A car maker's press shop loads stamped hoods by hand. On two shifts, a worker lifts each panel from a table and carries it into a press. The panels are wide, sharp-edged and tiring to hold. The shop needs a hand-guided pneumatic lift-assist arm that bears the weight while the worker steers.

The table stands beside the press, so the panel must pass round an upright. Only its oiled upper face is free to hold, and that face must not be marked. The spot has a concrete floor and one air line, but no electric supply. A hall crane passes overhead.

The builder is a steel-fabrication and machine shop that makes handling gear. Tooling for this product may cost €2,000 in all, and two fitters erect each arm.

| Need | Target or limit |
|---|---|
| Yearly volume | 40 |
| Panel | up to 15 kg |
| Height of the held panel | 500 to 1,500 mm |
| Reach, base centre to panel's middle | at least 3,600 mm at those heights |
| Turn about the base | at least 270° |
| Lifting speed | at least 300 mm/s |
| Steady hand force | at most 100 N |
| Hands to panel's middle | at least 1,200 mm |
| Free height over the panel in the press | 700 mm |
| Headroom | 3,500 mm |
| Floor spot | 700 x 700 mm |
| Mass | at most 450 kg |
| Air | 6 bar, 600 l/min |
| Loss of air: panel | held for 5 minutes (EN 13155) |
| Loss of air: arm | locked against a 50 N sideways push at the panel's middle |
| Works cost | €15,000 |

# The design

**What the brief asks of the structure**

The panel weighs only 147 N, but it hangs about 4 m out, so the arm's own weight rules. I estimate 22 kg for the elbow carrier, 33 for the mid arm, 39 for the forearm with its handle and 27 for the wrist and frame. At full stretch the post under the arm sees about 4.6 kN·m. Folded sideways at the elbow, the same masses twist the links with almost 2 kN·m.

**Design decisions**

1. **A floor column, not an overhead rail.** A rail would need steelwork in the hall crane's way. The column is 165 x 6 mm pipe on a Ø580 base. At 4.6 kN·m it bends at 40 MPa and leans 3 mrad toward the load. Of six M20 anchors on a 270 mm circle, the most loaded takes about 11 kN (4.6 kN·m / (3 x 0.135 m)).

2. **Air bears the weight, not a counterweight.** Arm, panel and the links' share act like 170 kg at the links' tips. A counterweight 500 mm behind the pivot would weigh 170 x 1,590 / 500 = 540 kg, more than the whole machine may. Motors fall out because there is no electric supply, and hand-turned axes also suit the cost aim.

3. **A parallelogram, then two level arms.** Links of 1,590 mm swing ±30° and keep every later axis upright. A single arm after them could reach far enough, but could not choose its way round the upright. A 1,435 mm mid arm and a 1,065 mm forearm can.

4. **One pressure for the whole lift.** The load's moment follows the cosine of the lift angle, so the cylinder's lever must too. With the trunnion 360 mm under the upper pin and 14 mm in front of it, the lever is 305, 360 and 317 mm at -30°, 0° and +30°. Divided by the cosine, that stays within about 2 %, and the weight hung under the upper link evens out part of the rest.
   - A 160 mm bore floats the loaded arm at 3.65 bar. A 125 mm bore would need 5.98 bar and leave the regulator nothing.
   - The panel is worth 0.32 bar, so the empty arm has its own regulator at 3.33 bar.
   - At 6 bar the shortest lever still gives 3.7 kN·m, against 2.3 needed there.

5. **Tubes that resist twist.** The links are 70 and 60 mm square tube with 6 mm walls. The rod pushes 306 mm under the upper link, and its 2.2 kN·m couple bends that link at under 80 MPa. The mid arm is 75 x 4.5 mm and sees about 80 MPa beside its first tube hole. Holes in the twisted tubes are round and only Ø32. I estimate up to 220 MPa at their edges, still to be measured.

6. **The slew post in one piece.** No weld in the post itself carries the arm. The Ø80 journal, bored Ø30, sees 93 MPa at its shoulder, so the post is 42CrMo4. Turned from Ø240 bar, a 110 kg blank would give a 23 kg piece; a sand casting needs only a pattern. The 32016 taper bearings sit just 47 mm apart, middle to middle, because the cylinder comes down over them. Counted at their middles, each takes about 98 kN; their tapers open outward, so the true load is lower.

7. **Long bearing spans further out.** The elbow's 32011 pair stands 100 mm apart and takes about 19 kN. The forearm's 32008 pair stands 106 mm apart. Each link boss turns on two sealed ball bearings; one slides in its seat, so clamping the pin never loads the balls.

8. **Brakes that close without air.** Springs clamp each disc and air opens it. At a friction of 0.35, slew and elbow hold 470 N·m (2 x 0.35 x 5,000 N x 0.134 m), the forearm 76 and the wrist 122. A valve on the cylinder's port shuts in the lift's air. Pads on elbow and forearm add an adjustable drag, because the leaning column would let the arm drift.

9. **Suction, with its reserve inside the arm.** Clamps cannot get under the panel. Four Ø60 cups at -60 kPa hold 680 N. The upper link is welded tight and stores 5 l of vacuum. At a leak of 0.5 l/min the vacuum falls from 85 to 35 kPa in five minutes and still holds 396 N, 2.7 times the panel's weight. Were the supply lost at 60 kPa, only 10 would remain and the panel would fall. So the whistle sounds below 76 kPa (26 for twice the weight, plus 50 lost), and the ejector restarts at 80, which costs air.

10. **The forearm hangs low, with the worker behind it.** A post drops the forearm under the mid arm, so only forearm, wrist and frame enter the press. The handle points backward from the post. Two release buttons, too far apart for one hand, must both be held to set down. The arm then leans on the panel with 100 N before the vacuum is let go.

11. **Air lines.** The supply rises through the column and the post's bore. The main harness runs through the lower link and mid arm, with loops at the joints. At a rod speed of 90 mm/s, about 400 mm/s at the panel, the cylinder draws 505 l/min of free air, so a 16 mm tube feeds it.

**Making 40 a year**

- Most flat pieces are laser cut; sheet boxes are folded and welded.
- Links and arms are sawn from stock tube, and coped where they end on a round boss or hub; hubs, pins and spindles are turned.
- Bearing seats that welding would pull out of line are bored or ground afterwards.
- The hub, plates and caliper post under the wrist and the frame's bars are aluminium, to spare the cylinder.
- Cylinder, bearings, calipers, valves, cups and fittings are bought.

**Order of assembly and service**

1. Anchor base and column; bolt on the slew post, its disc and seal sleeve.
2. Lower the head with its hub, set the bearings' preload and hang the cabinet.
3. Pin the links, then the cylinder, then the carrier.
4. Hang mid arm, forearm, handle, wrist and frame; fit calipers and tubes.
5. Plumb the column with three jack screws and shim it. Level the elbow with the screws at the lower root pin.
6. Set pressures and drags; test loss of air and a missed panel.

In service, each stop peg moves among twelve holes with the arm in place; the elbow's two, not yet in the model, must still keep the folded arm off the column.

**Check against the brief**

- *Panel, 15 kg:* met, with 6 bar available against 3.65.
- *Height, 500 to 1,500 mm:* met; the cups travel from 220 to 1,810 mm.
- *Reach, 3,600 mm:* met; 3,980 mm at the worst working height, with the frame turned inward.
- *Turn, 270°:* met, about 319°.
- *Speed and air:* to be tested; 505 l/min at 400 mm/s.
- *Hand force:* to be tested. I estimate 34 N seal drag, 20 N imbalance and 20 N line loss. A panel 3 kg lighter adds 29 N and passes 100, so the loaded regulator must be reset for it.
- *Hands, 1,200 mm:* met; 1,400 mm at the nearest control.
- *Press height, 700 mm:* met; about 540 mm from cups to forearm top.
- *Headroom, 3,500 mm:* met, about 3,100 mm.
- *Floor spot, 700 x 700 mm:* met, Ø580, with only the hose leaving it.
- *Mass:* estimated at 380 to 410 kg; to be weighed.
- *Panel held five minutes:* to be tested. With the supply lost just as the whistle sounds, 76 - 50 = 26 kPa remain and hold 294 N, twice the panel's weight. That counts on a leak of 0.5 l/min, which must be tested before the first delivery.
- *Locked arm:* to be tested. At a friction of 0.35 the forearm, the weakest, holds 63 N on an upright axis (76 N·m / 1.21 m), and sag takes some of that. If it takes over 15 N·m, which has to be worked out, the forearm needs a stronger caliper.
- *Works cost and tooling:* not costed; both must be priced against €15,000 and €2,000 before release. Hand-turned axes, stock tube and a single casting pattern serve them.
- *Two shifts:* not shown; each slew turns the 4.6 kN·m round the column and each fold of the elbow twists the links, so welds, post and tube holes need a fatigue sum.
- *Unmarked face:* to be tested with the NBR cups.
- *Two fitters:* not shown; the head, about 60 kg, needs a hoist and slinging points.

**Weak spots still open**

- The slew cap clears the lowered cylinder by only 6 mm; the head's weld tolerances must fit within it.
- Shut-in air is springy: 50 N downward moves the panel about 20 mm at mid-lift; the press shop must say if that will do.
- The grip's lower end rides about 220 mm above the cups and the upper release button about 440 mm, so both are high at the top of the range: 1,720 and 1,940 mm with the panel at 1,500. The control box must hang lower.

**Stops not yet safe to release**

Both hold up the first delivery. The model doesn't have these changes yet: it still shows the single elbow peg and a slew stop without shock absorbers.

- A folded arm can meet the column before its stops act, which could trap a hand or knock the panel off. Instead of the single peg, two must end the elbow's turn sooner, one for each way; their holes, and the way left round the upright, have to be worked out.
- At 30°/s the stretched arm carries about 200 J into the slew stop, whose 16 mm bumper, even squeezed flat, would press with 12.5 kN on average (200 J / 0.016 m); past a broken peg the arm sweeps on. A shock absorber must take the swing first at each end, within the 49° of turn to spare, and the stop must be tested.

design.py (build123d, millimetres) builds the pieces and their assembly, and ends with product, the parts list, where each made piece names the folder of its shop programs. Its other words: bodies: what moves as one, the first standing still; joins: how the copies of a body hold; joints: a tree, each at 0 in the pose drawn; after: joints that move first; holds_by: the pair that keeps a setting, or hand, or load; lifts_off: kept on by its weight, or free to be pulled out; stops: copies that meet at the end of a range; loops: pins that close a linkage; followers: pushed along until they touch; cables: drawn only; order: each copy with the way it comes from, and how far; show: about six seconds of the product at work; stands: false if it is held, hung or bolted down; mounted: what a wall, door or bench holds; in_place: wound, tied or threaded where it sits; yearly: how many are made in a year; spec: the ratings, loads, sizes and flows of such a product; drives: what moves each axis; tools: tool points with their payload. Part 1 of 5:

FILE: design.py
"""Column-mounted pneumatic lift assist with a suction frame for car hoods."""

from math import asin, atan, cos, degrees, pi, radians, sin, tan

from build123d import *


# ---------------------------------------------------------------- sizes
COLUMN_TURN, LIFT, ELBOW_TURN, FORE_TURN, WRIST_TURN = -8, -2.5, 54.5, 113.5, -3

# Threads: pitch, and the clearance hole of each screw
PITCH = {4: 0.7, 5: 0.8, 6: 1, 8: 1.25, 10: 1.5, 12: 1.75, 16: 2, 20: 1.5, 36: 2}
CLEAR = {4: 4.5, 5: 5.5, 6: 6.6, 8: 9, 10: 11, 12: 13.5, 16: 17.5, 20: 22}
G18, G14, G12, G34 = 9.728, 13.157, 20.955, 26.441  # ISO 228 pipe threads
PITCH |= {G18: 0.907, G14: 1.337, G12: 1.814, G34: 1.814}
BREAK = 0.6  # lead-in chamfer on every turned edge
SLIP = 0.04  # play of a spigot or sleeve; it is added to the hole only where the shaft is a bearing's seat, a rod or a bought pin
TIGHT, SNUG = 0.04, 0.005  # interference, taken off the seat: of a taper cup (N7) and of a ball bearing (K7)
VENT_D, SINK_D = 12, 18

# Bearings, seals and locknuts: bore, outside, width
B32016, B32011, B32008, B7208, B3305 = (80, 125, 29), (55, 90, 23), (40, 68, 19), (40, 80, 18), (25, 62, 25.4)
GE35, GE35_RING, GE35_BALL = (35, 55, 25), 20, 47  # spherical plain bearing; the width of its outer ring, and its ball
SLEW_SEAL, ELBOW_SEAL, FORE_SEAL, FORE_TOP_SEAL, WRIST_SEAL = (100, 125, 12), (70, 90, 10), (50, 68, 8), (35, 68, 10), (50, 72, 7)
KM16, KM11, KM8 = (80, 105, 15), (55, 75, 11), (40, 58, 9)
NUT_PITCH = {80: 2, 55: 2, 40: 1.5}
RELIEF_L, SEAL_GAP = 4, 2

# Base and column
BASE_D, BASE_H, BASE_T, SKIRT_T = 580, 95, 10, 4
RING_D, RING_WALL = 324, 6
ANCHORS, ANCHOR_R, ANCHOR_L = 6, 135, 165  # drawn from the floor up; the rest is bonded into the concrete
FOOT_D, FOOT_T, FOOT_BORE = 330, 20, 140
JACKS, JACK_R, JACK_TURN = 3, 148, 15  # flush set screws that plumb the standing column
COLUMN_D, COLUMN_WALL = 165, 6
COLUMN_Z, COLUMN_TOP = BASE_H + FOOT_T, 1490
TOP_D, TOP_T, PILOT_D, PILOT_L = 230, 40, 100, 8
COLUMN_L = COLUMN_TOP - TOP_T - COLUMN_Z
TOP_BOLTS, TOP_BOLT_R = 8, 100
GUSSET_T, FOOT_GUSSET, TOP_GUSSET = 8, (82, 345, 12), (32, 80, 6)  # width, height, nose
SOCKET_Z, SOCKET_D, SOCKET_L, SOCKET_SPIGOT, SOCKET_BORE = 648, 30, 30, (24, 14), 19.1
NIPPLE_L, FILTER_W, FILTER_H, INLET_L, INLET_DROP, PIPE_THREAD_L = 38, 54, 44, 48, 45, 12
FILTER_R = COLUMN_D / 2 + SOCKET_L + NIPPLE_L + FILTER_W / 2
FILTER_SKIRT, FILTER_THREAD, FILTER_THREAD_L = 26, 40, 8  # knob and bowl screw in
BOWL_L, BOWL_DRAIN, BOWL_LATCH = 116, (16, 16), (14, 20, 4)
DUMP_L, COUPLING_L, HOSE_D, HARNESS_D, TOOL_HARNESS_D = 40, 60, 16, 14, 12

# Brake discs, calipers and stops
DISC_D, SMALL_DISC_D, DISC_T = 300, 200, 8
DISC_SCREWS, DISC_SCREW_R = 6, 51.5
SWIVEL_DOWEL, SWIVEL_DOWEL_TURNS, SWIVEL_DOWEL_SEAT = (6, 16), (30, 150, 210, 330), 12  # between the screws; they carry brake and stop
DOWEL_POCKET, DOWEL_IN_DISC, KNOCK_OUT_D = 6, 5.5, 4  # the disc's dowel holes have a floor, so no dowel can drop out
PEG_HOLES, PEG_HOLE_D, PEG_D, PEG_SLEEVE_L = 12, 16.5, 24, 14  # a peg is a sleeve and the head of its M16 screw
SLEW_PEG_L, TOMMY_D, TOMMY_Z = 30, 6, 23  # the slew's peg is tapped, and has a cross hole to hold it by
PLUG_HEAD, PLUG_GRIP = (19, 1.5), 0.3  # a plug in every free peg hole keeps fingers out
SLEW_PEG_R, PEG_R, SMALL_PEG_R = 102, 90, 60
LARGE_BUMPER, SMALL_BUMPER, BUMPER_STUD, BUMPER_OFF = (30, 16), (25, 12), (6, 7), 17  # one on each flank of a stop, so far off the disc
STOP_W, STOP_T, STOP_NOSE, STOP_HEEL, STOP_GAP = 16, 20, 30, 20, 2
SLEW_STOP_R, SLEW_STOP_L, ELBOW_STOP_R, FORE_STOP_R, ARM_STOP_FOOT = 95, 30, 83, 55, 56
WRIST_STOP_R, WRIST_STOP_FOOT, WRIST_STOP_SCREWS = 87, 40, 20
SLEW_STOP_TURN, SLEW_PEG, ELBOW_PEG, FORE_PEG, WRIST_PEG = 90, 270, 180, -15, 0  # where the stops are set
JAW_IN, JAW_OUT, JAW_W, JAW_H, JAW_SLOT = 32, 38, 60, 44, 18  # the small caliper, of forearm and wrist
CAN_D, CAN_H, CALIPER_BOLT_X, CALIPER_BOLT_Y, CALIPER_POST = 56, 28, 26, 16, (25, 50)
LARGE_OUT, LARGE_W, LARGE_LOW, LARGE_JAW, LARGE_TOP = 83, 72, -50, 24, 38  # the large caliper, of slew and elbow; heights from the middle of its disc
LARGE_BOLT_X, LARGE_BOLT_Y, LARGE_POST = 32, 20, (40, 70)
PAD_AT, PAD_D, LARGE_PAD_L, PAD_T, PAD_GAP, CALIPER_SHIM = -16, 26, 56, 12, 0.5, 1
# Adjustable drag on the elbow's and the forearm's disc
DRAG_D, DRAG_L, DRAG_BORE, DRAG_TAP, DRAG_IN = 28, 110, 17, 30, 11
DRAG_PAD, DRAG_SCREW_L = (16.8, 35), 50
DRAG_SPRING, DRAG_WIRE, DRAG_COILS, DRAG_FREE = (15, 42), 2.8, 9, 50  # outside and fitted length; it presses with 300 N

# Slew post and hub
SLEW_FLANGE_D, SLEW_FLANGE_T, POST_D, NECK_BLEND, POST_BORE = 236, 20, 110, 10, 30
SLEW_WASHER = (13, 24, 2.5)
SLEW_DISC_Z, COLLAR, DISC_SEAT_D = 1668, (144, 14), 100
SLEEVE_L, POST_FILLET, DOWELS, DOWEL_R, DOWEL_D, DOWEL_L = 18, 5, 4, 62, 8, 20  # the disc's screws lie between its dowels
HUB_D, HUB_NECK, HUB_Z, HUB_L, HUB_LAND = 150, 146, 1680, 96, (112, 18)
HUB_FLANGE_T, HUB_BOLTS, HUB_SINK_D = 20, [(142, 116), (80, 168)], 27  # two rectangles of bolts
BACK_WELD, SIDE_WELD, WELD_ROOM = 6, 8, 3  # legs of the fillets on the head's floor, and how far the hub's flange stays off their toes
SLEW_LOW_Z = SLEW_DISC_Z + DISC_T + SLEEVE_L
SLEW_HIGH_Z = SLEW_LOW_Z + B32016[2] + HUB_LAND[1]
SLEW_NUT_Z = SLEW_HIGH_Z + B32016[2]
CAP_SPIGOT, CAP_PLAY, CAP_FLANGE_T, CAP_SCREWS, SLEW_CAP_SCREW_R, ELBOW_CAP_SCREW_R = 5, 0.2, 6, 3, 68, 50
CROWN, CROWN_ROOM, CROWN_WAY_D = (118, 15), (110, 12), 24  # of the slew cap, outside and inside: diameter, and height over the hub
CROWN_RIM, CROWN_SLOPE = 9, 30  # from that height it slopes inward

# Head
HEAD_Z, HEAD_TOP, HEAD_L, HEAD_GAP, SIDE_T = 1711, 2365, 200, 220, 15
HEAD_W, HEAD_H = HEAD_GAP + 2 * SIDE_T, HEAD_TOP - HEAD_Z
FLOOR_T, FLOOR_SCREW_X, BACK_T, ROOF_T, ROOF_L = 25, (-72, 0, 72), 8, 6, 147
FRONT_SLOT, FRONT_SLOT_Z = 100, 2080
PIVOT_X, LOWER_Z, PIVOT_GAP = -12, 2145, 130
UPPER_Z = LOWER_Z + PIVOT_GAP
TRUNNION_X, TRUNNION_Z = PIVOT_X - 14, 1915  # so far before the links' pins, one pressure floats the arm within 20 N over its whole lift
TRUNNION_D, TRUNNION_SCREW_R = 96, 37
LEVEL_W, LEVEL_T, LEVEL_ABOVE, LEVEL_TAB, LEVEL_SCREW_DROP, LEVEL_PLAY = 70, 15, 20, 40, 23, 4
BLOCK, BLOCK_X, LEVEL_SCREW_L = (20, 28, 22), 28, 55
WAY_D, DRAIN_D, WAY_Z = 50, 16, (1840, 2045, 2215)  # tube ways from the cabinet into the head

# Cabinet
SHEET_T, SHEET_R = 2, 2
CABINET_Z, CABINET_DEEP, DOOR_DEEP, DOOR_GAP = 1784, 193, 18, 2
CABINET_H = HEAD_TOP - CABINET_Z
CABINET_X = HEAD_L / 2
CABINET_SCREWS = [(y, z) for y in (-85, 85) for z in (1815, 2335)]
HINGE_Z, HINGE_H, HINGE_D, HINGE_LEAF, HINGE_T, HINGE_REACH = (1862, 2280), 50, 12, 36, 3, 17
CATCH_X, CATCH_Z, CATCH_TAPS = 280, 2055, [(0, -10), (0, 10)]
PULL_AT, PULL_POCKET, PULL_DEEP, PULL_LIP, PULL_SCREWS = (-72, 1950), (52, 110), 28, 12, 130  # the door's flush pull
# Valves on the cabinet's side wall: centre (x, z), screw size, screw places
RELAY = ((205, 2237), 6, [(x, y) for x in (-21, 21) for y in (-22, 22)])
EMPTY_REGULATOR = ((258, 2071), 5, [(-19, -13), (19, -13)])
LOADED_REGULATOR = ((258, 1968), *EMPTY_REGULATOR[1:])
CHECK_VALVE = ((218, 2029), 5, [(0, 0)])
SELECTOR = ((242, 1929), 5, [(-18, 0), (18, 0)])
LOWERING_VALVE = ((245, 1873), 5, [(0, -15), (0, 15)])
# And on the wall that carries the door's catch
SET_DOWN_REGULATOR = ((250, 2312), *EMPTY_REGULATOR[1:])
SET_DOWN_SELECTOR = ((245, 2258), *SELECTOR[1:])
WARNING_TANK = ((232, 1900), 5, [(0, -50), (0, 50)])
TANK_D, TANK_L, TANK_Y, TANK_Z, TANK_LUGS = 90, 240, -72, 2150, 280
WARNING_D, WARNING_L, WARNING_INLET, WARNING_CHECK_L = 80, 180, 55, 16
MANIFOLD_AT, MANIFOLD_SCREWS, DRAIN_AT = (0, 1935), 24, (160, 70)
# Bodies of the bought valves (length, width, height) and their ports (x, y, tube)
LIFT_TUBE_D = 16  # 12 inside
RELAY_BODY = ((70, 70, 50), [(-22, -22, LIFT_TUBE_D), (22, -22, 10), (0, 22, 4)])
REGULATOR_BODY = ((50, 50, 40), [(-19, 19, 4), (-19, -19, 4)])
CHECK_BODY = ((20, 80, 22), [(0, -10, 10), (0, 25, 10), (0, -30, 6)])
SELECTOR_BODY = ((76, 22, 30), [(-27, 0, 4), (-9, 0, 4), (27, 0, 4), (9, 0, 4)])
LOWERING_BODY = ((40, 56, 36), [(-10, 18, 4)])
MANIFOLD_BODY = ((90, 70, 30), [(0, 0, HARNESS_D), (-37, 10, 6), (-22, 10, 6), (22, 10, 6), (37, -10, 6), (22, -10, 4), (37, 10, 4), (-37, -10, 6), (-22, -10, 6), (37, 27, 4), (-22, -27, 4), (-37, -27, 4)])
TANK_BODY = ((TANK_D, TANK_L, TANK_D + 4), [(0, -70, 10), (0, 70, 10), (0, -30, 4), (0, 0, 4), (0, 30, 6), (0, 50, 4)])
WARNING_BODY = ((WARNING_D, WARNING_L, WARNING_D + 4), [(0, 25, 4)])
BOX_MANIFOLD_BODY = ((120, 40, 36), [(x, y, 4) for y in (10, -10) for x in (-51, -34, -17, 0, 17, 34, 51) if (x, y) not in ((-17, -10), (51, -10))])
WHISTLE_BODY = ((30, 30, 24), [(8, -8, 4), (8, 8, 4), (-8, -8, 4)])
LOCK_BODY, LOCK_TAPS = ((54, 24, 20), [(-18, 0, 4), (0, 0, 4), (18, 0, 4)]), [(-12, 0), (12, 0)]
PANEL_BODY, PANEL_PORT_X, GRIP_PORT_X, VALVE_TAP = (30, 36, 40), (-8, 8), (-10, 0, 10), 12
# Blocks with their ports (x, tube) along one side, and a G1/4 outlet for each of two cups
EJECTOR = ((122, 26, 20), [(-18, 4), (-36, 8), (18, 6), (35, TOOL_HARNESS_D), (-53, 8)])
DISTRIBUTOR = ((70, 26, 20), [(27, 4), (-27, 8)])
OUTLET_X, CUP_VALVE_L, CUP_SWITCH, SWITCH_PORT_X = (-22, 22), 14, (24, 24, 30), (-6, 6)
ELBOW_PORTS = [(-9, HARNESS_D), (11, TOOL_HARNESS_D)]
STUB = 12  # a push-in port stands so far off its valve

# Parallelogram
LINK_L = 1590
UPPER_TUBE, LOWER_TUBE = (70, 6, 9), (60, 6, 9)  # side, wall, corner
UPPER_CUT, LOWER_CUT, RESERVE_AT, RESERVE_FITTING_L = 25, 30, 62, 5
BOSS_D, BOSS_BORE, ROOT_BOSS_L, TIP_BOSS_L, BOSS_GAP = 76, 54, 210, 100, 5
PIN_D, PIN_PLAY, PIN_SHORT, PIN_TAP = B3305[0], 0.02, 2, 22
SEAT_FLOAT = 0.5  # in each boss one bearing is held, and the other slides in a seat so much deeper
WASHER_D, WASHER_T, BUSH_D, LARGE_BUSH_D = 48, 6, 34, 42
COLLAR_LIP, COLLAR_T, STAND_OUT = 6, 3.5, 2  # a collar bush ends so far inside its plate, and the plain one so far outside, whatever the fork's width
SPACER_D, SPACER_BORE, SPACER_NECK = BOSS_BORE - 1, PIN_D + 1, 3
TUBE_WAY_D, ROOT_WAY, TIP_WAY = 32, 130, 1410  # tube ways; small and round in lower link and mid arm, which the load twists
WAY_SLOPE, WAY_BEND_R = 80, 48  # the tubes cross such a way steeply and bend behind it
LINK_LANES, MID_LANES = [(-6, -5), (-6, 5), (3.5, 0)], [(0, 7), (0, -4)]  # brake tubes, then the harness: above and beside the bundle's middle
BRACKET_AT, BRACKET_DROP, BRACKET_W, BRACKET_WAIST, BRACKET_R, BRACKET_T = 1200, 306, 145, 110, 39, 10
TIE, TIE_DROPS, TIE_SCREW = (70, 90), (176, 246), 15

# Lift cylinder, bought; measured along its axis from the trunnion. Rod, ports and tie rods as in ISO 15552 for bore 160
BORE, BARREL_WALL, BARREL_L, ROD_D, ROD_L = 160, 5, 416, 40, 823
CAP_W, CAP_CORNER, TIE_ROD_GAP, TIE_ROD_D, TIE_ROD_IN = 180, 16, 140, 16, 14
REAR_S, REAR_T, FRONT_T, NOSE, SPIGOT_L = 64, 34, 36, (65, 19), 12
BARREL_S = REAR_S + REAR_T
FRONT_S = BARREL_S + BARREL_L
TIE_ROD_L = TIE_ROD_IN + BARREL_L + FRONT_T
PORT_AT, PORT_D, PORT_WAY_D, PISTON_T = (45, 45), 14, 42, 32
ROD_THREAD, ROD_THREAD_L, ROD_NUT = 36, 72, (55, 18)
EYE_D, EYE_T, EYE_L, EYE_TAP, EYE_BALL, EYE_SHANK, ROD_TO_PIN = 80, 28, 125, 56, (58, 43), (46, 58, 50), 75  # rod end of ISO 8139
SEAT_W, SEAT_T, TRUNNION_EYE_FOOT, TRUNNION_LIP = 176, 12, 100, 51
BURST_L, BLOCKER_W, BLOCKER_L = 50, 36, 44  # the two valves on the cylinder's port

# Elbow; heights from the underside of its housing
CARRIER_GAP, CARRIER_T, ELBOW_AT, ELBOW_DROP = TIP_BOSS_L + 2 * BOSS_GAP, 12, 110, 100
NUT_ROOM = 20  # between the plates and the disc, for the peg's nut
CARRIER_OUTLINE = [(-35, 160), (-35, -10), (17, NUT_ROOM - ELBOW_DROP), (180, NUT_ROOM - ELBOW_DROP), (180, 20), (92, 160)]
HOUSING_D, ELBOW_H, ELBOW_LAND = 116, 160, (78, 77)
ELBOW_LOW = ELBOW_SEAL[2] + SEAL_GAP
ELBOW_HIGH = ELBOW_LOW + B32011[2] + ELBOW_LAND[1]
ELBOW_NUT = ELBOW_HIGH + B32011[2]
MID_L, MID_TUBE, MID_CUT, MID_TOP, MID_WAYS = 1435, (75, 4.5, 9), 27, -86, (260, 1270)
KNUCKLE_D, MID_HUB_Z, MID_HUB_L = 85, -165, 133
ELBOW_FLANGE_T, ELBOW_SCREW_R, ELBOW_BORE = 12, 35, 20

# Forearm swivel, post and forearm; heights as for the elbow
FORE_HOUSING_Z, FORE_HOUSING_L, FORE_LAND = -169, 157, (58, 87)
FORE_LOW = FORE_HOUSING_Z + FORE_SEAL[2] + SEAL_GAP
FORE_HIGH = FORE_LOW + B32008[2] + FORE_LAND[1]
FORE_NUT = FORE_HIGH + B32008[2]
FORE_FLANGE_Z, FORE_FLANGE, FORE_NECK_D, FORE_SCREW_R, SPIGOT = -236, (106, 18), 56, 38, (40, 5)
DISC_HUB, DISC_HUB_BORE, DISC_HUB_SCREW_R, CROSS_PIN = (80, 22), 30, 32, (10, 55)
POST_CAP, POST_TUBE = (96, 40), (50, 4, 6)
FORE_L, FORE_TUBE, FORE_TOP, FORE_BACK, FORE_OVER, PLUG_T, FORE_SLOT = 1065, (60, 3, 5), -491, 27, 47, 3, 930
SLOT_L, SLOT_W = 80, 36  # the forearm's tube way
POST_L = FORE_FLANGE_Z - POST_CAP[1] - FORE_TOP
KNEE, KNEE_T, PLUG_WAY_D = (145, 86), 5, 25

# Handle; the control box is measured from the pipe's end
CHEEK_T, CHEEK_BOLT_X, CHEEK_BOLT_Z = 8, -66, (-260, -348)
CHEEK_OUTLINE = [(-84, -244), (-84, -345), (-70, -362), (20, -362), (20, -280), (-43, -280), (-45, -244)]
HANDLE_ROOT, HANDLE_Z, HANDLE_PLAY, HANDLE_LEAD = (28, 114), -314, 0.4, 1
HANDLE_X = CHEEK_BOLT_X - HANDLE_ROOT[0] / 2
PIPE_D, PIPE_WALL, PIPE_RUN, PIPE_BEND_R, PIPE_BEND, PIPE_LEG = 42.4, 2.6, 225, 110, 83, 193
FIN, FIN_T = (205, 44, 17), 6
BOX_FRONT, BOX_BACK, BOX_H, BOX_W, BOX_ROUND = -138, 24, 212, 200, 25
COVER_LIP, COVER_PLAY, COVER_SCREW_X, COVER_SCREW_Z = 26, 0.8, -129, (-20, -106, -192)
BUTTON_D, KNOB_AT, WHISTLE_AT = 22, (-88, -95), (-80, -160)
STOP_AT, WRIST_KNOB_AT, TOP_RELEASE_AT, SIDE_RELEASE_AT, GAUGE_Z = (-60, 62), (-50, -62), (-108, -65), (-88, -170), -60
BOX_WAY, BOX_MANIFOLD_Z, LOCK_AT = (-2, 25), -150, (52, -92)
GUARD_T, GUARD_H, GUARD_BAR, GUARD_POST, GUARD_KNEES = 6, 128, 24, 34, (28, 16)
GRIP_D, GRIP_WALL, GRIP_X, GRIP_TOP, GRIP_BOTTOM, GRIP_W, GRIP_R = 22, 1.5, -152, 108, -226, 330, 45
LUG_Y = 60

# Wrist and suction frame; heights from the underside of the wrist housing
WRIST_H, WRIST_ROOM, WRIST_BORE = 113, (70, 101), 20
WRIST_NECK_L, WRIST_FLANGE, WRIST_HUB, WRIST_SCREW_R = 22, (90, 14), (145, 45), 36
STANDOFF, STANDOFF_GAP, ROUND_PLATE = (24, 30), 80, (200, 35)
TOOL_PLATE_X, TOOL_PLATE_W, TOOL_PLATE_T, TOOL_SCREW_X = (-150, 205), 120, 15, (-135, -112, 112, 140)
WRIST_HUB_Z = -WRIST_NECK_L - WRIST_FLANGE[1] - WRIST_HUB[1]
ROUND_PLATE_Z = WRIST_HUB_Z - STANDOFF[1] - ROUND_PLATE[1]
MAIN_BAR_TOP = ROUND_PLATE_Z - TOOL_PLATE_T
BAR, BAR_L, BAR_CORNER, BAR_BORE = 45, 1480, 3, 10  # 45 x 45 profile with 10 mm slots
T_SLOT = [(5, 0), (5, 6), (10, 6), (10, 8.5), (6, 12.5)]  # half a slot: across, deep
BAR_VOID, BAR_SKIN = 7, 2.5
SADDLE_T, SADDLE_L, SADDLE_LEG, SADDLE_PLAY = 3, 50, 42, 0.6
CROSS_BAR_TOP = MAIN_BAR_TOP - BAR - 2 * SADDLE_T
CROSS_AT, CUP_Y, CUP_OUT, CUP_ARM_W, CUP_ARM_T = (-243, 439), 470, 48, 38, 5
BUFFER_D, BUFFER_L, BUFFER_ABOVE, BUFFER_STROKE, BUFFER_NUT, STEM_L = 18, 65, 16, 25, (24, 6), 38
SWIVEL_ABOVE, SWIVEL_BELOW, SWIVEL_BALL, SWIVEL_TILT, CUP_STUD = 9, 21, 14, 15, 9
SET_DOWN_CUP, SET_DOWN_TRIP, SET_DOWN_BODY, STEM_PIN_D, STEM_TOP = 2, 8, (24, 24, 56), 8, 14
CUP_D, CUP_H = 60, 20
VACUUM_X, TIES_Y = (-330, 360), (-350, -120, 120, 350)
CUP_TUBE_D, CUP_TUBE_X = 6, 10

# Worked-out lengths and places
VALVES = [RELAY, EMPTY_REGULATOR, LOADED_REGULATOR, CHECK_VALVE, SELECTOR, LOWERING_VALVE]
FAR_VALVES = [SET_DOWN_REGULATOR, SET_DOWN_SELECTOR, WARNING_TANK]
HUB_FLANGE = (HEAD_L - 2 * (BACK_T + BACK_WELD + WELD_ROOM), HEAD_GAP - 2 * (SIDE_WELD + WELD_ROOM))
SWIVEL_DOWELS = [Rot(0, 0, turn) * Pos(DISC_SCREW_R, 0) for turn in SWIVEL_DOWEL_TURNS]
TANK_SCREWS = [(TANK_Y, TANK_Z + side * TANK_LUGS / 2) for side in (-1, 1)]
BUTTONS = [STOP_AT, TOP_RELEASE_AT, WRIST_KNOB_AT]
MANIFOLD_TAPS = [(0, side * MANIFOLD_SCREWS / 2) for side in (-1, 1)]
DOOR_X = CABINET_X + CABINET_DEEP + DOOR_GAP + DOOR_DEEP
STEM_Z = BUFFER_ABOVE - BUFFER_L - BUFFER_STROKE - STEM_L
SWIVEL_Z = STEM_Z - SWIVEL_ABOVE
CUP_Z = SWIVEL_Z - SWIVEL_BELOW
CALIPER_PORT = Pos(PAD_AT, CAN_D / 2 - 1, -(JAW_H + CAN_H) / 2) * Rot(-90, 0, 0)
LARGE_PORT = Pos(LARGE_OUT - 1, 0, LARGE_LOW / 2) * Rot(0, 90, 0)
RISER_PORT = Pos(0, 0, 1 - PIPE_THREAD_L) * Rot(180, 0, 0)
LIFT_PORT = Pos(BLOCKER_W / 2 - 1, 0, BLOCKER_L / 2) * Rot(0, 90, 0)
BLOCKER_PORTS = [Pos(0, BLOCKER_W / 2 - 1, z) * Rot(-90, 0, 0) for z in (BLOCKER_L - 10, 10)]
SET_DOWN_PORT = Pos(0, 1 - SET_DOWN_BODY[1] / 2, SET_DOWN_BODY[2] - 16) * Rot(90, 0, 0)
PANEL_PORTS, GRIP_PORTS = ([Pos(x, 0, 1 - SHEET_T - PANEL_BODY[2]) * Rot(180, 0, 0) for x in row] for row in (PANEL_PORT_X, GRIP_PORT_X))
CUP_PORT = Pos(0, 1 - CUP_SWITCH[1] / 2, CUP_SWITCH[2] / 2) * Rot(90, 0, 0)
SWITCH_PORTS = [Pos(x, 0, CUP_SWITCH[2] - 1) for x in SWITCH_PORT_X]
BOX_PORT = Pos(0, BOX_MANIFOLD_BODY[0][1] / 2 - 1, BOX_BACK - SHEET_T - BOX_WAY[0]) * Rot(-90, 0, 0)
STEM_PORT = Pos(0, BUFFER_D / 2 - 2, STEM_Z + STEM_L - 7) * Rot(-90, 0, 0)
CALIPER_FOOT = DISC_T / 2 + JAW_H / 2 + CALIPER_SHIM
MID_POST_H, WRIST_POST_H, ELBOW_POST_H = -CALIPER_FOOT - MID_TOP, -CALIPER_FOOT - ROUND_PLATE_Z, LARGE_LOW - DISC_T / 2 - CALIPER_SHIM - MID_TOP
STOP_TOP, BUMPER_Z = -DISC_T - STOP_GAP, -DISC_T - BUMPER_OFF
ROOT_FORK, TIP_FORK, ROD_FORK = HEAD_W + 2 * LEVEL_T, CARRIER_GAP + 2 * CARRIER_T, UPPER_TUBE[0] + 2 * BRACKET_T
# Bushes of the pins: bore, outside, the reach from the fork's plate to the inner ring, and the plate's thickness
ROOT_BUSH, TIP_BUSH = (PIN_D, BUSH_D, BOSS_GAP, SIDE_T), (PIN_D, BUSH_D, BOSS_GAP, CARRIER_T)
TRUNNION_BUSH = (GE35[0], LARGE_BUSH_D, (HEAD_GAP - GE35[2]) / 2, SIDE_T + LEVEL_T)
EYE_BUSH = (GE35[0], LARGE_BUSH_D, (UPPER_TUBE[0] - EYE_BALL[1]) / 2, BRACKET_T)

UP = (Align.CENTER, Align.CENTER, Align.MIN)
DOWN = (Align.CENTER, Align.CENTER, Align.MAX)


# ---------------------------------------------------------------- features
def facing(point, normal):
    """A place whose z axis is the normal of a face."""
    return Plane(origin=point, z_dir=normal).location


def turned(outside, inside=(), start=0, edge=BREAK):
    """Half section of a turned piece from its steps (diameter, length) along z; edges that stand out are chamfered."""
    def flank(steps):
        z, points = start, []
        for d, length in steps:
            points += [Vector(d / 2, z), Vector(d / 2, z + length)]
            z += length
        return points
    corners = flank(outside) + flank(inside or [(0, sum(length for _, length in outside))])[::-1]
    points = []
    for before, corner, after in zip(corners[-1:] + corners[:-1], corners, corners[1:] + corners[:1]):
        back, on = before - corner, after - corner
        size = min(edge, 0.4 * back.length, 0.4 * on.length)
        if size and corner.X and on.cross(back).Z > 0:
            points += [corner + back.normalized() * size, corner + on.normalized() * size]
        else:
            points.append(corner)
    return Plane.XZ * Face(Wire.make_polygon(points))


def threaded(nut, seat):
    """Steps of a spindle's end: the bearings' seat, a relief that starts under the top ring, and the thread for the locknut."""
    return [(nut[0], seat + 1 - RELIEF_L), (nut[0] - 3, RELIEF_L), (nut[0], nut[2])]


def square_tube(side, wall, corner):
    with BuildSketch() as section:
        RectangleRounded(side, side, corner)
        RectangleRounded(side - 2 * wall, side - 2 * wall, corner - wall, mode=Mode.SUBTRACT)
    return section.sketch


class BlindHole(BasePartObject):
    """Steps (diameter, depth) from the mouth down; it ends in the drill's point."""

    def __init__(self, *steps):
        side = [(0, 0)]
        for d, depth in steps:
            side += [(d / 2, side[-1][1]), (d / 2, -depth)]
        side.append((0, -depth - d / 2 / tan(radians(59))))
        super().__init__(Solid.revolve(Plane.XZ * Face(Wire.make_polygon(side)), 360, Axis.Z), mode=Mode.SUBTRACT)


class TappedHole(BlindHole):
    """A blind thread, with its tap drill three pitches deeper."""

    def __init__(self, d, depth):
        super().__init__((d, depth), (round(d - PITCH[d], 1), depth + 3 * PITCH[d]))


class HexPrism(BasePartObject):
    def __init__(self, flats, height, mode=Mode.ADD):
        corners = [Vector(flats / 2 / cos(radians(30)), 0).rotate(Axis.Z, 60 * k) for k in range(6)]
        super().__init__(Solid.extrude(Face(Wire.make_polygon(corners)), (0, 0, height)), mode=mode)


class PushIn(BasePartObject):
    """A push-in port for a tube of that size."""

    def __init__(self, tube):
        super().__init__(Solid.revolve(turned([(tube + 4, STUB)], [(0, 2), (tube, STUB - 2)], edge=0), 360, Axis.Z))


def ring(bore, outside, width, edge=BREAK):
    with BuildPart() as part:
        revolve(turned([(outside, width)], [(bore, width)], edge=edge), Axis.Z)
    return part.part


# ---------------------------------------------------------------- base and column
def make_base_plate():
    with BuildPart() as part:
        with BuildSketch():
            Circle(BASE_D / 2)
            Circle(FOOT_BORE / 2, mode=Mode.SUBTRACT)
            with PolarLocations(ANCHOR_R, ANCHORS):
                Circle(CLEAR[20] / 2, mode=Mode.SUBTRACT)
        extrude(amount=BASE_T)
    return part.part


def make_base_skirt():
    return ring(BASE_D - 2 * SKIRT_T, BASE_D, BASE_H - BASE_T, edge=0)


def make_base_ring():
    """Carries the column's foot down to the floor"""
    return ring(RING_D - 2 * RING_WALL, RING_D, BASE_H - BASE_T, edge=0)


def make_foot_flange():
    with BuildPart() as part:
        with BuildSketch():
            Circle(FOOT_D / 2)
            Circle(FOOT_BORE / 2, mode=Mode.SUBTRACT)
            with PolarLocations(ANCHOR_R, ANCHORS):
                Circle(CLEAR[20] / 2, mode=Mode.SUBTRACT)
        extrude(amount=FOOT_T)
        with PolarLocations(JACK_R, JACKS, start_angle=JACK_TURN):
            Hole(16 / 2)
    return part.part


def make_column_pipe():
    with BuildPart() as part:
        with BuildSketch():
            Circle(COLUMN_D / 2)
            Circle(COLUMN_D / 2 - COLUMN_WALL, mode=Mode.SUBTRACT)
        extrude(amount=COLUMN_L)
        with Locations(facing((COLUMN_D / 2, 0, SOCKET_Z - COLUMN_Z), (1, 0, 0))):
            Hole(SOCKET_SPIGOT[0] / 2, 2 * COLUMN_WALL)
    return part.part


def gusset(width, height, nose):
    """The corner is clipped to clear the pipe's seam."""
    with BuildPart() as part:
        with BuildSketch():
            Polygon((0, GUSSET_T), (GUSSET_T, 0), (width, 0), (width, nose), (nose, height), (0, height), align=None)
        extrude(amount=GUSSET_T)
    return part.part


def make_foot_gusset():
    return gusset(*FOOT_GUSSET)


def make_top_gusset():
    return gusset(*TOP_GUSSET)


def make_top_flange():
    with BuildPart() as part:
        revolve(turned([(TOP_D, TOP_T)], [(FOOT_BORE, TOP_T - 2 * PILOT_L), (PILOT_D, 2 * PILOT_L)]), Axis.Z)
        with Locations((0, 0, TOP_T)), PolarLocations(TOP_BOLT_R, TOP_BOLTS):
            TappedHole(12, 26)
    return part.part


def make_air_socket():
    """G1/2 for the nipple; the riser is drawn out through it."""
    with BuildPart() as part:
        revolve(turned([(SOCKET_SPIGOT[0] - SLIP, SOCKET_SPIGOT[1]), (SOCKET_D, SOCKET_L)], start=-SOCKET_SPIGOT[1]), Axis.Z)
        with Locations((0, 0, SOCKET_L)):
            TappedHole(G12, 15)
        Hole(SOCKET_BORE / 2, SOCKET_L)
    return part.part


# ---------------------------------------------------------------- slew joint
def make_slew_post():
    """One piece with its flange: the whole arm's moment turns round it, so neck and journal run into their shoulders with blends. The disc lies on the collar, outside the bearings' stack."""
    collar = SLEW_DISC_Z - COLUMN_TOP
    steps = [(PILOT_D - SLIP, PILOT_L), (SLEW_FLANGE_D, SLEW_FLANGE_T), (POST_D, collar - SLEW_FLANGE_T - COLLAR[1]), COLLAR, (DISC_SEAT_D - SLIP, DISC_T),
             *threaded(KM16, SLEW_NUT_Z - SLEW_DISC_Z - DISC_T)]
    with BuildPart() as part:
        revolve(turned(steps, [(POST_BORE, sum(length for _, length in steps))], start=-PILOT_L), Axis.Z)
        fillet(part.edges().filter_by(GeomType.CIRCLE).filter_by_position(Axis.Z, collar + DISC_T, collar + DISC_T).sort_by(SortBy.RADIUS)[0], POST_FILLET)
        fillet(part.edges().filter_by(GeomType.CIRCLE).filter_by(lambda edge: abs(2 * edge.radius - POST_D) < 0.01), NECK_BLEND)
        with Locations((0, 0, collar)), PolarLocations(DOWEL_R, 2 * DOWELS):
            Hole(DOWEL_D / 2, COLLAR[1] + NECK_BLEND)
        with PolarLocations(TOP_BOLT_R, TOP_BOLTS):
            Hole(CLEAR[12] / 2)
    return part.part


def brake_disc(outside, bore, peg_r, peg):
    """Ground on both sides. The stop peg may be set in any of twelve holes."""
    with BuildPart() as part:
        Cylinder(outside / 2, DISC_T, align=UP)
        with Locations(Rot(180, 0, 0)):
            CounterSinkHole(bore / 2, bore / 2 + BREAK, counter_sink_angle=90)
        with PolarLocations(peg_r, PEG_HOLES, start_angle=peg):
            Hole(PEG_HOLE_D / 2)
    return part.part


def make_slew_disc():
    with BuildPart() as part:
        add(brake_disc(DISC_D, DISC_SEAT_D, SLEW_PEG_R, SLEW_PEG))
        with PolarLocations(DOWEL_R, DOWELS):
            Hole(DOWEL_D / 2 + 0.05)
        with Locations((0, 0, DISC_T)), PolarLocations(DOWEL_R, DOWELS, start_angle=180 / DOWELS):
            CounterSinkHole(CLEAR[8] / 2, SINK_D / 2, counter_sink_angle=90)
    return part.part


def make_seal_sleeve():
    """The slew seal runs on it; its chamfer clears the post's fillet"""
    bore = B32016[0] + SLIP
    with BuildPart() as part:
        add(ring(bore, SLEW_SEAL[0], SLEEVE_L))
        with Locations(Rot(180, 0, 0)):
            CounterSinkHole(bore / 2, bore / 2 + POST_FILLET + 0.5, counter_sink_angle=90)
    return part.part


def make_slew_hub():
    below, low_seat = HEAD_Z + FLOOR_T - HUB_Z, SLEW_LOW_Z + B32016[2] - HUB_Z
    with BuildPart() as part:
        revolve(turned([(HUB_D, below), (HUB_NECK, HUB_L - below)], [(B32016[1] - TIGHT, low_seat), HUB_LAND, (B32016[1] - TIGHT, HUB_L - low_seat - HUB_LAND[1])]), Axis.Z)
        with Locations((0, 0, HUB_L)), PolarLocations(SLEW_CAP_SCREW_R, CAP_SCREWS):
            TappedHole(4, 8)
    return part.part


def make_hub_flange():
    """Welded to the hub; it is bolted flat on the head's floor, inside the fillets of back and sides"""
    with BuildPart() as part:
        with BuildSketch():
            RectangleRounded(*HUB_FLANGE, 20)
            Circle(HUB_NECK / 2 + 0.4, mode=Mode.SUBTRACT)
        extrude(amount=HUB_FLANGE_T)
        for gaps in HUB_BOLTS:
            with GridLocations(*gaps, 2, 2):
                Hole(12 / 2)
    return part.part


def make_slew_cap():
    """Closes the hub over the locknut. Its crown slopes like the cylinder at the bottom of the lift, and stays 6 mm under it"""
    outside = [(B32016[1] - CAP_PLAY, CAP_SPIGOT), (HUB_NECK, CAP_FLANGE_T), (CROWN[0], CROWN[1] - CAP_FLANGE_T)]
    inside = [(CROWN_ROOM[0], CAP_SPIGOT + CROWN_ROOM[1]), (CROWN_WAY_D, CROWN[1] - CROWN_ROOM[1])]
    with BuildPart() as part:
        revolve(turned(outside, inside, start=-CAP_SPIGOT), Axis.Z)
        for (d, top), mode in ((CROWN_ROOM, Mode.ADD), (CROWN, Mode.SUBTRACT)):
            with BuildSketch(Plane.XZ):
                Polygon((d / 2, CROWN_RIM), (d / 2, top), (d / 2 - (top - CROWN_RIM) / tan(radians(CROWN_SLOPE)), top), align=None)
            revolve(axis=Axis.Z, mode=mode)
        with PolarLocations(SLEW_CAP_SCREW_R, CAP_SCREWS):
            Hole(CLEAR[4] / 2)
    return part.part


def make_slew_stop():
    """Stands on the disc's side of the floor; z = 0 is the top of the disc."""
    with BuildPart() as part:
        with Locations((0, 0, STOP_GAP)):
            Box(SLEW_STOP_L, STOP_W, HEAD_Z - SLEW_DISC_Z - DISC_T - STOP_GAP, align=UP)
        with Locations(facing((0, 0, BUMPER_OFF), (0, 1, 0))):
            Hole(BUMPER_STUD[0] / 2)
    return part.part


def stop_plate(foot, height):
    """Tapers from its foot to the nose that takes the bumpers."""
    half = [(foot / 2, 0), (foot / 2, STOP_HEEL), (STOP_W / 2, height - STOP_NOSE), (STOP_W / 2, height)]
    with BuildPart() as part:
        with BuildSketch():
            Polygon(*half, *[(-x, y) for x, y in half[::-1]], align=None)
        extrude(amount=STOP_T / 2, both=True)
        with Locations(facing((0, height + STOP_GAP - BUMPER_OFF, 0), (1, 0, 0))):
            Hole(BUMPER_STUD[0] / 2)
    return part.part


def make_arm_stop():
    return stop_plate(ARM_STOP_FOOT, STOP_TOP - MID_TOP)


def make_wrist_stop():
    with BuildPart() as part:
        add(stop_plate(WRIST_STOP_FOOT, STOP_TOP - ROUND_PLATE_Z - ROUND_PLATE[1]))
        with Locations(Rot(90, 0, 0)), GridLocations(WRIST_STOP_SCREWS, 0, 2, 1):
            TappedHole(8, 18)
    return part.part


def make_peg_sleeve():
    return ring(PEG_HOLE_D, PEG_D, PEG_SLEEVE_L)


def make_slew_peg():
    """Its screw comes from under the disc, so it slides in and out sideways under the head"""
    with BuildPart() as part:
        revolve(turned([(PEG_D, SLEW_PEG_L)]), Axis.Z)
        Hole(16 / 2)
        with Locations(facing((0, 0, TOMMY_Z), (1, 0, 0))):
            Hole(TOMMY_D / 2)
    return part.part


def caliper_shim(outline, bolt, bolt_y):
    """Its thickness is chosen to centre the caliper on its disc"""
    with BuildPart() as part:
        with BuildSketch():
            RectangleRounded(*outline, 2)
            with GridLocations(0, 2 * bolt_y, 1, 2):
                Circle(CLEAR[bolt] / 2, mode=Mode.SUBTRACT)
        extrude(amount=CALIPER_SHIM)
    return part.part


def make_caliper_shim():
    return caliper_shim(CALIPER_POST, 8, CALIPER_BOLT_Y)


def make_large_shim():
    return caliper_shim(LARGE_POST, 12, LARGE_BOLT_Y)


def make_elbow_caliper_post():
    with BuildPart() as part:
        Box(*LARGE_POST, ELBOW_POST_H, align=UP)
        with GridLocations(0, 2 * LARGE_BOLT_Y, 1, 2):
            Hole(12 / 2)
    return part.part


def caliper_post(height):
    with BuildPart() as part:
        Box(*CALIPER_POST, height, align=UP)
        with Locations((0, 0, height)), GridLocations(0, 2 * CALIPER_BOLT_Y, 1, 2):
            TappedHole(8, 19)
    return part.part


def make_arm_caliper_post():
    return caliper_post(MID_POST_H)


def make_wrist_caliper_post():
    with BuildPart() as part:
        add(caliper_post(WRIST_POST_H))
        with Locations(Rot(180, 0, 0)), GridLocations(0, 2 * CALIPER_BOLT_Y, 1, 2):
            TappedHole(8, 18)
    return part.part


def make_drag_post():
    """Guides the drag's pad and spring; the set screw under them sets the drag."""
    with BuildPart() as part:
        revolve(turned([(DRAG_D, DRAG_L)], start=-DRAG_L), Axis.Z)
        Hole(16 / 2)
        BlindHole((DRAG_BORE, DRAG_L - DRAG_TAP))
    return part.part


def make_drag_pad():
    with BuildPart() as part:
        revolve(turned([DRAG_PAD], start=-DRAG_PAD[1]), Axis.Z)
    return part.part


def make_drag_spring():
    return ring(DRAG_SPRING[0] - 2 * DRAG_WIRE, *DRAG_SPRING, edge=0)


# ---------------------------------------------------------------- head and cabinet
def make_head_floor():
    """Its bore pilots the hub; its tail carries the slew caliper."""
    tail = DISC_D / 2 + LARGE_BOLT_X + LARGE_POST[0] / 2
    with BuildPart() as part:
        with BuildSketch() as plan:
            Rectangle(HEAD_L, HEAD_GAP)
            Rectangle(tail, LARGE_W, align=(Align.MIN, Align.CENTER))
            fillet(plan.vertices().filter_by(lambda v: abs(v.Y) < LARGE_W), 10)
            Circle(HUB_D / 2 + 0.2, mode=Mode.SUBTRACT)
        extrude(amount=FLOOR_T)
        with Locations([facing((x, side * HEAD_GAP / 2, FLOOR_T / 2), (0, side, 0)) for x in FLOOR_SCREW_X for side in (1, -1)]):
            TappedHole(10, 18)
        for gaps in HUB_BOLTS:
            with Locations(Rot(180, 0, 0)), GridLocations(*gaps, 2, 2):
                CounterSinkHole(CLEAR[12] / 2, HUB_SINK_D / 2, counter_sink_angle=90)
        with Locations((DISC_D / 2 + LARGE_BOLT_X, 0)), GridLocations(0, 2 * LARGE_BOLT_Y, 1, 2):
            Hole(12 / 2)
    return part.part


def make_head_side():
    """Three screws hold it square to the floor while the two are welded."""
    trunnion = (TRUNNION_X, TRUNNION_Z - HEAD_Z)
    with BuildPart() as part:
        with BuildSketch():
            Rectangle(HEAD_L, HEAD_H, align=(Align.CENTER, Align.MIN))
        extrude(amount=SIDE_T)
        with Locations((PIVOT_X, UPPER_Z - HEAD_Z)):
            Hole(BUSH_D / 2)
        with Locations((PIVOT_X, LOWER_Z - HEAD_Z)):
            Hole((BUSH_D + LEVEL_PLAY) / 2)
        with Locations(trunnion):
            Hole(LARGE_BUSH_D / 2)
            with PolarLocations(TRUNNION_SCREW_R, 4, start_angle=45):
                Hole(8 / 2)
        with Locations([(x, FLOOR_T / 2) for x in FLOOR_SCREW_X]):
            Hole(CLEAR[10] / 2)
    return part.part


def make_head_front():
    """One on each side of the links; under it the head opens for the cylinder. Drawn in the head's y and z."""
    inner, outer = FRONT_SLOT / 2, HEAD_GAP / 2
    with BuildPart() as part:
        with BuildSketch():
            Polygon((inner, FRONT_SLOT_Z), (outer - BACK_T, FRONT_SLOT_Z - outer + BACK_T + inner), (outer, FRONT_SLOT_Z - outer + BACK_T + inner), (outer, HEAD_TOP), (inner, HEAD_TOP), align=None)
        extrude(amount=BACK_T)
    return part.part


def make_head_back():
    """Drawn in the head's y and z"""
    with BuildPart() as part:
        with BuildSketch():
            with Locations((0, HEAD_Z + FLOOR_T)):
                Rectangle(HEAD_GAP, HEAD_H - FLOOR_T, align=(Align.CENTER, Align.MIN))
            with Locations([(0, z) for z in WAY_Z]):
                Circle(WAY_D / 2, mode=Mode.SUBTRACT)
        extrude(amount=BACK_T)
        with Locations(CABINET_SCREWS + TANK_SCREWS):
            Hole(8 / 2)
        with Locations(MANIFOLD_AT), GridLocations(0, MANIFOLD_SCREWS, 1, 2):
            Hole(CLEAR[5] / 2)
    return part.part


def make_head_roof():
    with BuildPart() as part:
        with BuildSketch():
            Rectangle(ROOF_L, HEAD_GAP, align=(Align.MAX, Align.CENTER))
        extrude(amount=ROOF_T)
    return part.part


def make_levelling_plate():
    """Hangs on the upper pin and holds the lower one; two screws set its tab."""
    top, foot = PIVOT_GAP + LEVEL_ABOVE + LEVEL_W / 2, -LEVEL_ABOVE
    with BuildPart() as part:
        with BuildSketch():
            with Locations((0, (top + foot) / 2)):
                SlotOverall(top - foot, LEVEL_W, rotation=90)
            with Locations((0, -LEVEL_SCREW_DROP / 2)):
                RectangleRounded(LEVEL_TAB, LEVEL_SCREW_DROP + 22, 4)
        extrude(amount=LEVEL_T)
        with Locations((0, 0), (0, PIVOT_GAP)):
            Hole(PIN_D / 2)
    return part.part


def make_screw_block():
    with BuildPart() as part:
        Box(BLOCK[2], BLOCK[1], BLOCK[0], align=UP)
        Hole(12 / 2)
    return part.part


def make_trunnion_flange():
    with BuildPart() as part:
        add(ring(LARGE_BUSH_D, TRUNNION_D, LEVEL_T))
        with PolarLocations(TRUNNION_SCREW_R, 4, start_angle=45):
            Hole(CLEAR[8] / 2)
    return part.part


def channel(width, depth, t, r):
    """Section of a U bent from sheet, standing on its back."""
    with BuildSketch() as section:
        with Locations((0, depth)):
            RectangleRounded(width, 2 * depth, r + t)
            RectangleRounded(width - 2 * t, 2 * (depth - t), r, mode=Mode.SUBTRACT)
        Rectangle(width, depth, align=(Align.CENTER, Align.MIN), mode=Mode.INTERSECT)
    return section.sketch


def pan(depth):
    """A tray of the cabinet's size, folded on four sides. Past the bend reliefs its walls meet corner to corner, where they are TIG welded."""
    corner, seam = 2 * (SHEET_R + SHEET_T) + 1, 2 * SHEET_T + 0.6
    wall = depth - SHEET_R - 2 * SHEET_T
    with BuildPart() as part:
        extrude(Plane.XZ * channel(HEAD_W, depth, SHEET_T, SHEET_R), (CABINET_H - corner) / 2, both=True)
        extrude(Plane.YZ * channel(CABINET_H, depth, SHEET_T, SHEET_R), (HEAD_W - corner) / 2, both=True)
        with Locations((0, 0, depth)):
            with GridLocations(HEAD_W - SHEET_T, 0, 2, 1):
                Box(SHEET_T, CABINET_H - seam, wall, align=DOWN)
            with GridLocations(0, CABINET_H - SHEET_T, 1, 2):
                Box(HEAD_W - seam, SHEET_T, wall, align=DOWN)
    return part.part

def make_cabinet():
    """x is the head's y, y its height from the cabinet's middle, z the depth."""
    middle = CABINET_Z + CABINET_H / 2
    with BuildPart() as part:
        add(pan(CABINET_DEEP))
        with Locations((0, -middle)):
            with Locations([(0, z) for z in WAY_Z]):
                Hole(WAY_D / 2, SHEET_T)
            with Locations(CABINET_SCREWS + TANK_SCREWS):
                Hole(CLEAR[8] / 2, SHEET_T)
            with Locations(MANIFOLD_AT), GridLocations(0, MANIFOLD_SCREWS, 1, 2):
                Hole(CLEAR[5] / 2, SHEET_T)
        for (x, z), size, screws in VALVES:
            with Locations([facing((HEAD_W / 2, z + dz - middle, x + dx - CABINET_X), (1, 0, 0)) for dx, dz in screws]):
                Hole(CLEAR[size] / 2, SHEET_T)
        for (x, z), size, screws in FAR_VALVES + [((CATCH_X, CATCH_Z), 5, CATCH_TAPS)]:
            with Locations([facing((-HEAD_W / 2, z - dz - middle, x + dx - CABINET_X), (-1, 0, 0)) for dx, dz in screws]):
                Hole(CLEAR[size] / 2, SHEET_T)
        with Locations(facing((DRAIN_AT[1], -CABINET_H / 2, DRAIN_AT[0] - CABINET_X), (0, -1, 0))):
            Hole(DRAIN_D / 2, SHEET_T)
    return part.part


def make_cabinet_door():
    with BuildPart() as part:
        add(pan(DOOR_DEEP))
        with BuildSketch():
            with Locations((-PULL_AT[0], PULL_AT[1] - CABINET_Z - CABINET_H / 2)):
                RectangleRounded(*[side + 0.6 for side in PULL_POCKET], 6)
                with GridLocations(0, PULL_SCREWS, 1, 2):
                    Circle(CLEAR[5] / 2)
        extrude(amount=SHEET_T, mode=Mode.SUBTRACT)
    return part.part


# ---------------------------------------------------------------- parallelogram
def coped_tube(tube, length, cut, boss_d, ways, boss_axis):
    """A square tube along x between two bosses, coped to them, with tube ways in its underside."""
    with BuildPart() as part:
        extrude(Plane.YZ.offset(cut) * square_tube(*tube), length - 2 * cut)
        with Locations([facing((x, 0, 0), boss_axis) for x in (0, length)]):
            Hole(boss_d / 2, tube[0])
        for x in ways:
            with BuildSketch():
                with Locations((x, 0)):
                    Circle(TUBE_WAY_D / 2)
            extrude(amount=-tube[0], mode=Mode.SUBTRACT)
    return part.part


def make_upper_link():
    """Welded tight to its bosses, it is the vacuum reserve: 5 litres, which bear a leak of 0.5 l/min for five minutes."""
    with BuildPart() as part:
        add(coped_tube(UPPER_TUBE, LINK_L, UPPER_CUT, BOSS_D, (), (0, 1, 0)))
        with Locations(facing((RESERVE_AT, UPPER_TUBE[0] / 2, 0), (0, 1, 0))):
            Hole(G18 / 2, UPPER_TUBE[1])
    return part.part


def make_lower_link():
    return coped_tube(LOWER_TUBE, LINK_L, LOWER_CUT, BOSS_D, (ROOT_WAY, TIP_WAY), (0, 1, 0))


def boss(length):
    """The bearing at +z is pressed in and locates the link; the one at -z slides, so the pin's clamping never goes through the balls."""
    sliding, held = (B3305[1] + PIN_PLAY, B3305[2] + SEAT_FLOAT), (B3305[1] - SNUG, B3305[2])
    with BuildPart() as part:
        revolve(turned([(BOSS_D, length)], [sliding, (BOSS_BORE, length - sliding[1] - held[1]), held], start=-length / 2), Axis.Z)
    return part.part


def make_root_boss():
    return boss(ROOT_BOSS_L)


def make_tip_boss():
    return boss(TIP_BOSS_L)


def pin(d, fork):
    """A little shorter than its stack, so that the end washers clamp the inner rings."""
    length = fork + STAND_OUT - PIN_SHORT
    with BuildPart() as part:
        revolve(turned([(d - PIN_PLAY, length)], start=-length / 2, edge=1), Axis.Z)
        with Locations([facing((0, 0, side * length / 2), (0, 0, side)) for side in (1, -1)]):
            TappedHole(10, PIN_TAP)
    return part.part


def make_root_pin():
    return pin(PIN_D, ROOT_FORK)


def make_tip_pin():
    return pin(PIN_D, TIP_FORK)


def make_rod_pin():
    return pin(GE35[0], ROD_FORK)


def make_trunnion_pin():
    return pin(GE35[0], ROOT_FORK)


def spacer(boss_length):
    """Between the inner rings. Its body keeps it on the boss's axis until the pin comes"""
    length, neck = boss_length - 2 * B3305[2], (BUSH_D, SPACER_NECK)
    with BuildPart() as part:
        revolve(turned([neck, (SPACER_D, length - 2 * SPACER_NECK), neck], [(SPACER_BORE, length)]), Axis.Z)
    return part.part


def make_root_spacer():
    return spacer(ROOT_BOSS_L)


def make_tip_spacer():
    return spacer(TIP_BOSS_L)


def collar(bore, outside, reach, plate):
    """Goes into the +y plate from inside the fork. The end washer clamps that plate on the collar, which locates the pin's whole stack."""
    steps = [(outside, reach - COLLAR_T), (outside + 2 * COLLAR_LIP, COLLAR_T), (outside - SLIP, plate - STAND_OUT)]
    with BuildPart() as part:
        revolve(turned(steps, [(bore + PIN_PLAY, reach + plate - STAND_OUT)]), Axis.Z)
    return part.part


def bush(bore, outside, reach, plate):
    """Slides over the pin through the -y plate and stands out of it, so the end washer clamps the inner rings and not that plate"""
    return ring(bore + PIN_PLAY, outside - SLIP, reach + plate + STAND_OUT)


def make_root_collar():
    return collar(*ROOT_BUSH)


def make_root_bush():
    return bush(*ROOT_BUSH)


def make_tip_collar():
    return collar(*TIP_BUSH)


def make_tip_bush():
    return bush(*TIP_BUSH)


def make_trunnion_collar():
    return collar(*TRUNNION_BUSH)


def make_trunnion_bush():
    return bush(*TRUNNION_BUSH)


def make_eye_collar():
    return collar(*EYE_BUSH)


def make_eye_spacer():
    return bush(*EYE_BUSH)


def make_end_washer():
    return ring(CLEAR[10], WASHER_D, WASHER_T)


def make_rod_bracket():
    """Welded to the upper link; it passes the lower link and takes the rod pin."""
    top, waist = UPPER_TUBE[0] / 2 - UPPER_TUBE[2] / 2, -TIE_DROPS[0]
    half = [(BRACKET_R, -BRACKET_DROP), (BRACKET_WAIST / 2, waist), (BRACKET_W / 2, -top), (BRACKET_W / 2, top)]
    with BuildPart() as part:
        with BuildSketch():
            Polygon(*half, *[(-x, y) for x, y in half[::-1]], align=None)
            with Locations((0, -BRACKET_DROP)):
                Circle(BRACKET_R)
        extrude(amount=BRACKET_T)
        with Locations((0, -BRACKET_DROP)):
            Hole(LARGE_BUSH_D / 2)
        with Locations([(0, -drop) for drop in TIE_DROPS]), GridLocations(2 * TIE_SCREW, 0, 2, 1):
            Hole(CLEAR[6] / 2)
    return part.part


def make_bracket_tie():
    """A block between the bracket's plates, under the lower link."""
    with BuildPart() as part:
        Box(*TIE, UPPER_TUBE[0])
        for turn in (0, 180):
            with Locations(Rot(turn, 0, 0) * Pos(0, 0, UPPER_TUBE[0] / 2)), GridLocations(2 * TIE_SCREW, TIE_DROPS[1] - TIE_DROPS[0], 2, 2):
                TappedHole(6, 12)
    return part.part


# ---------------------------------------------------------------- lift cylinder
def make_cylinder_seat():
    """Bolted to the rear cap; the wide hole clears the valve on the port"""
    with BuildPart() as part:
        with BuildSketch():
            RectangleRounded(SEAT_W, SEAT_W, CAP_CORNER)
            with Locations(PORT_AT):
                Circle(PORT_WAY_D / 2, mode=Mode.SUBTRACT)
            with GridLocations(TIE_ROD_GAP, TIE_ROD_GAP, 2, 2):
                Circle(CLEAR[16] / 2, mode=Mode.SUBTRACT)
        extrude(amount=SEAT_T)
    return part.part


def make_trunnion_eye():
    """Welded to the seat. With its spherical bearing and the rod end, the cylinder follows the links' twist without side load"""
    foot = REAR_S - SEAT_T
    with BuildPart() as part:
        with BuildSketch():
            Circle(EYE_D / 2)
            Polygon((0, -EYE_D / 2), (foot, -TRUNNION_EYE_FOOT / 2), (foot, TRUNNION_EYE_FOOT / 2), (0, EYE_D / 2), align=None)
        extrude(amount=GE35[2] / 2, both=True)
        with Locations(Rot(180, 0, 0) * Pos(0, 0, GE35[2] / 2)):
            CounterBoreHole(TRUNNION_LIP / 2, (GE35[1] - TIGHT) / 2, (GE35[2] + GE35_RING) / 2)
    return part.part


# ---------------------------------------------------------------- elbow and mid arm
def make_carrier_plate():
    with BuildPart() as part:
        with BuildSketch() as plan:
            Polygon(*CARRIER_OUTLINE, align=None)
            fillet(plan.vertices(), 18)
        extrude(amount=CARRIER_T)
        with Locations((0, 0), (0, PIVOT_GAP)):
            Hole(BUSH_D / 2)
    return part.part


def make_elbow_housing():
    """Two flats seat the carrier plates."""
    low_seat = ELBOW_LOW + B32011[2]
    with BuildPart() as part:
        revolve(turned([(HOUSING_D, ELBOW_H)], [(B32011[1] - TIGHT, low_seat), ELBOW_LAND, (B32011[1] - TIGHT, ELBOW_H - ELBOW_HIGH)]), Axis.Z)
        Box(2 * HOUSING_D, CARRIER_GAP, ELBOW_H, align=UP, mode=Mode.INTERSECT)
        with Locations(Rot(180, 0, 0)), PolarLocations(DISC_SCREW_R, DISC_SCREWS):
            TappedHole(6, 14)
        with Locations(Rot(180, 0, 0)), Locations(SWIVEL_DOWELS):
            BlindHole((SWIVEL_DOWEL[0], SWIVEL_DOWEL_SEAT))
        with Locations((0, 0, ELBOW_H)), PolarLocations(ELBOW_CAP_SCREW_R, CAP_SCREWS):
            TappedHole(4, 8)
    return part.part


def make_elbow_cap():
    steps = [(B32011[1] - CAP_PLAY, CAP_SPIGOT), (CARRIER_GAP - 2, CAP_FLANGE_T), (40, 22)]
    with BuildPart() as part:
        revolve(turned(steps, [(ELBOW_BORE, sum(length for _, length in steps))], start=-CAP_SPIGOT), Axis.Z)
        with PolarLocations(ELBOW_CAP_SCREW_R, CAP_SCREWS):
            Hole(CLEAR[4] / 2)
    return part.part


def make_swivel_disc():
    """Of elbow and wrist; at the wrist it also holds the bearings and the seal."""
    with BuildPart() as part:
        add(brake_disc(DISC_D, WRIST_SEAL[1], PEG_R, WRIST_PEG))
        with PolarLocations(DISC_SCREW_R, DISC_SCREWS):
            Hole(CLEAR[6] / 2)
        with Locations((0, 0, DISC_T)), Locations(SWIVEL_DOWELS):
            BlindHole((SWIVEL_DOWEL[0] + PIN_PLAY, DOWEL_POCKET))
            Hole(KNOCK_OUT_D / 2)
    return part.part
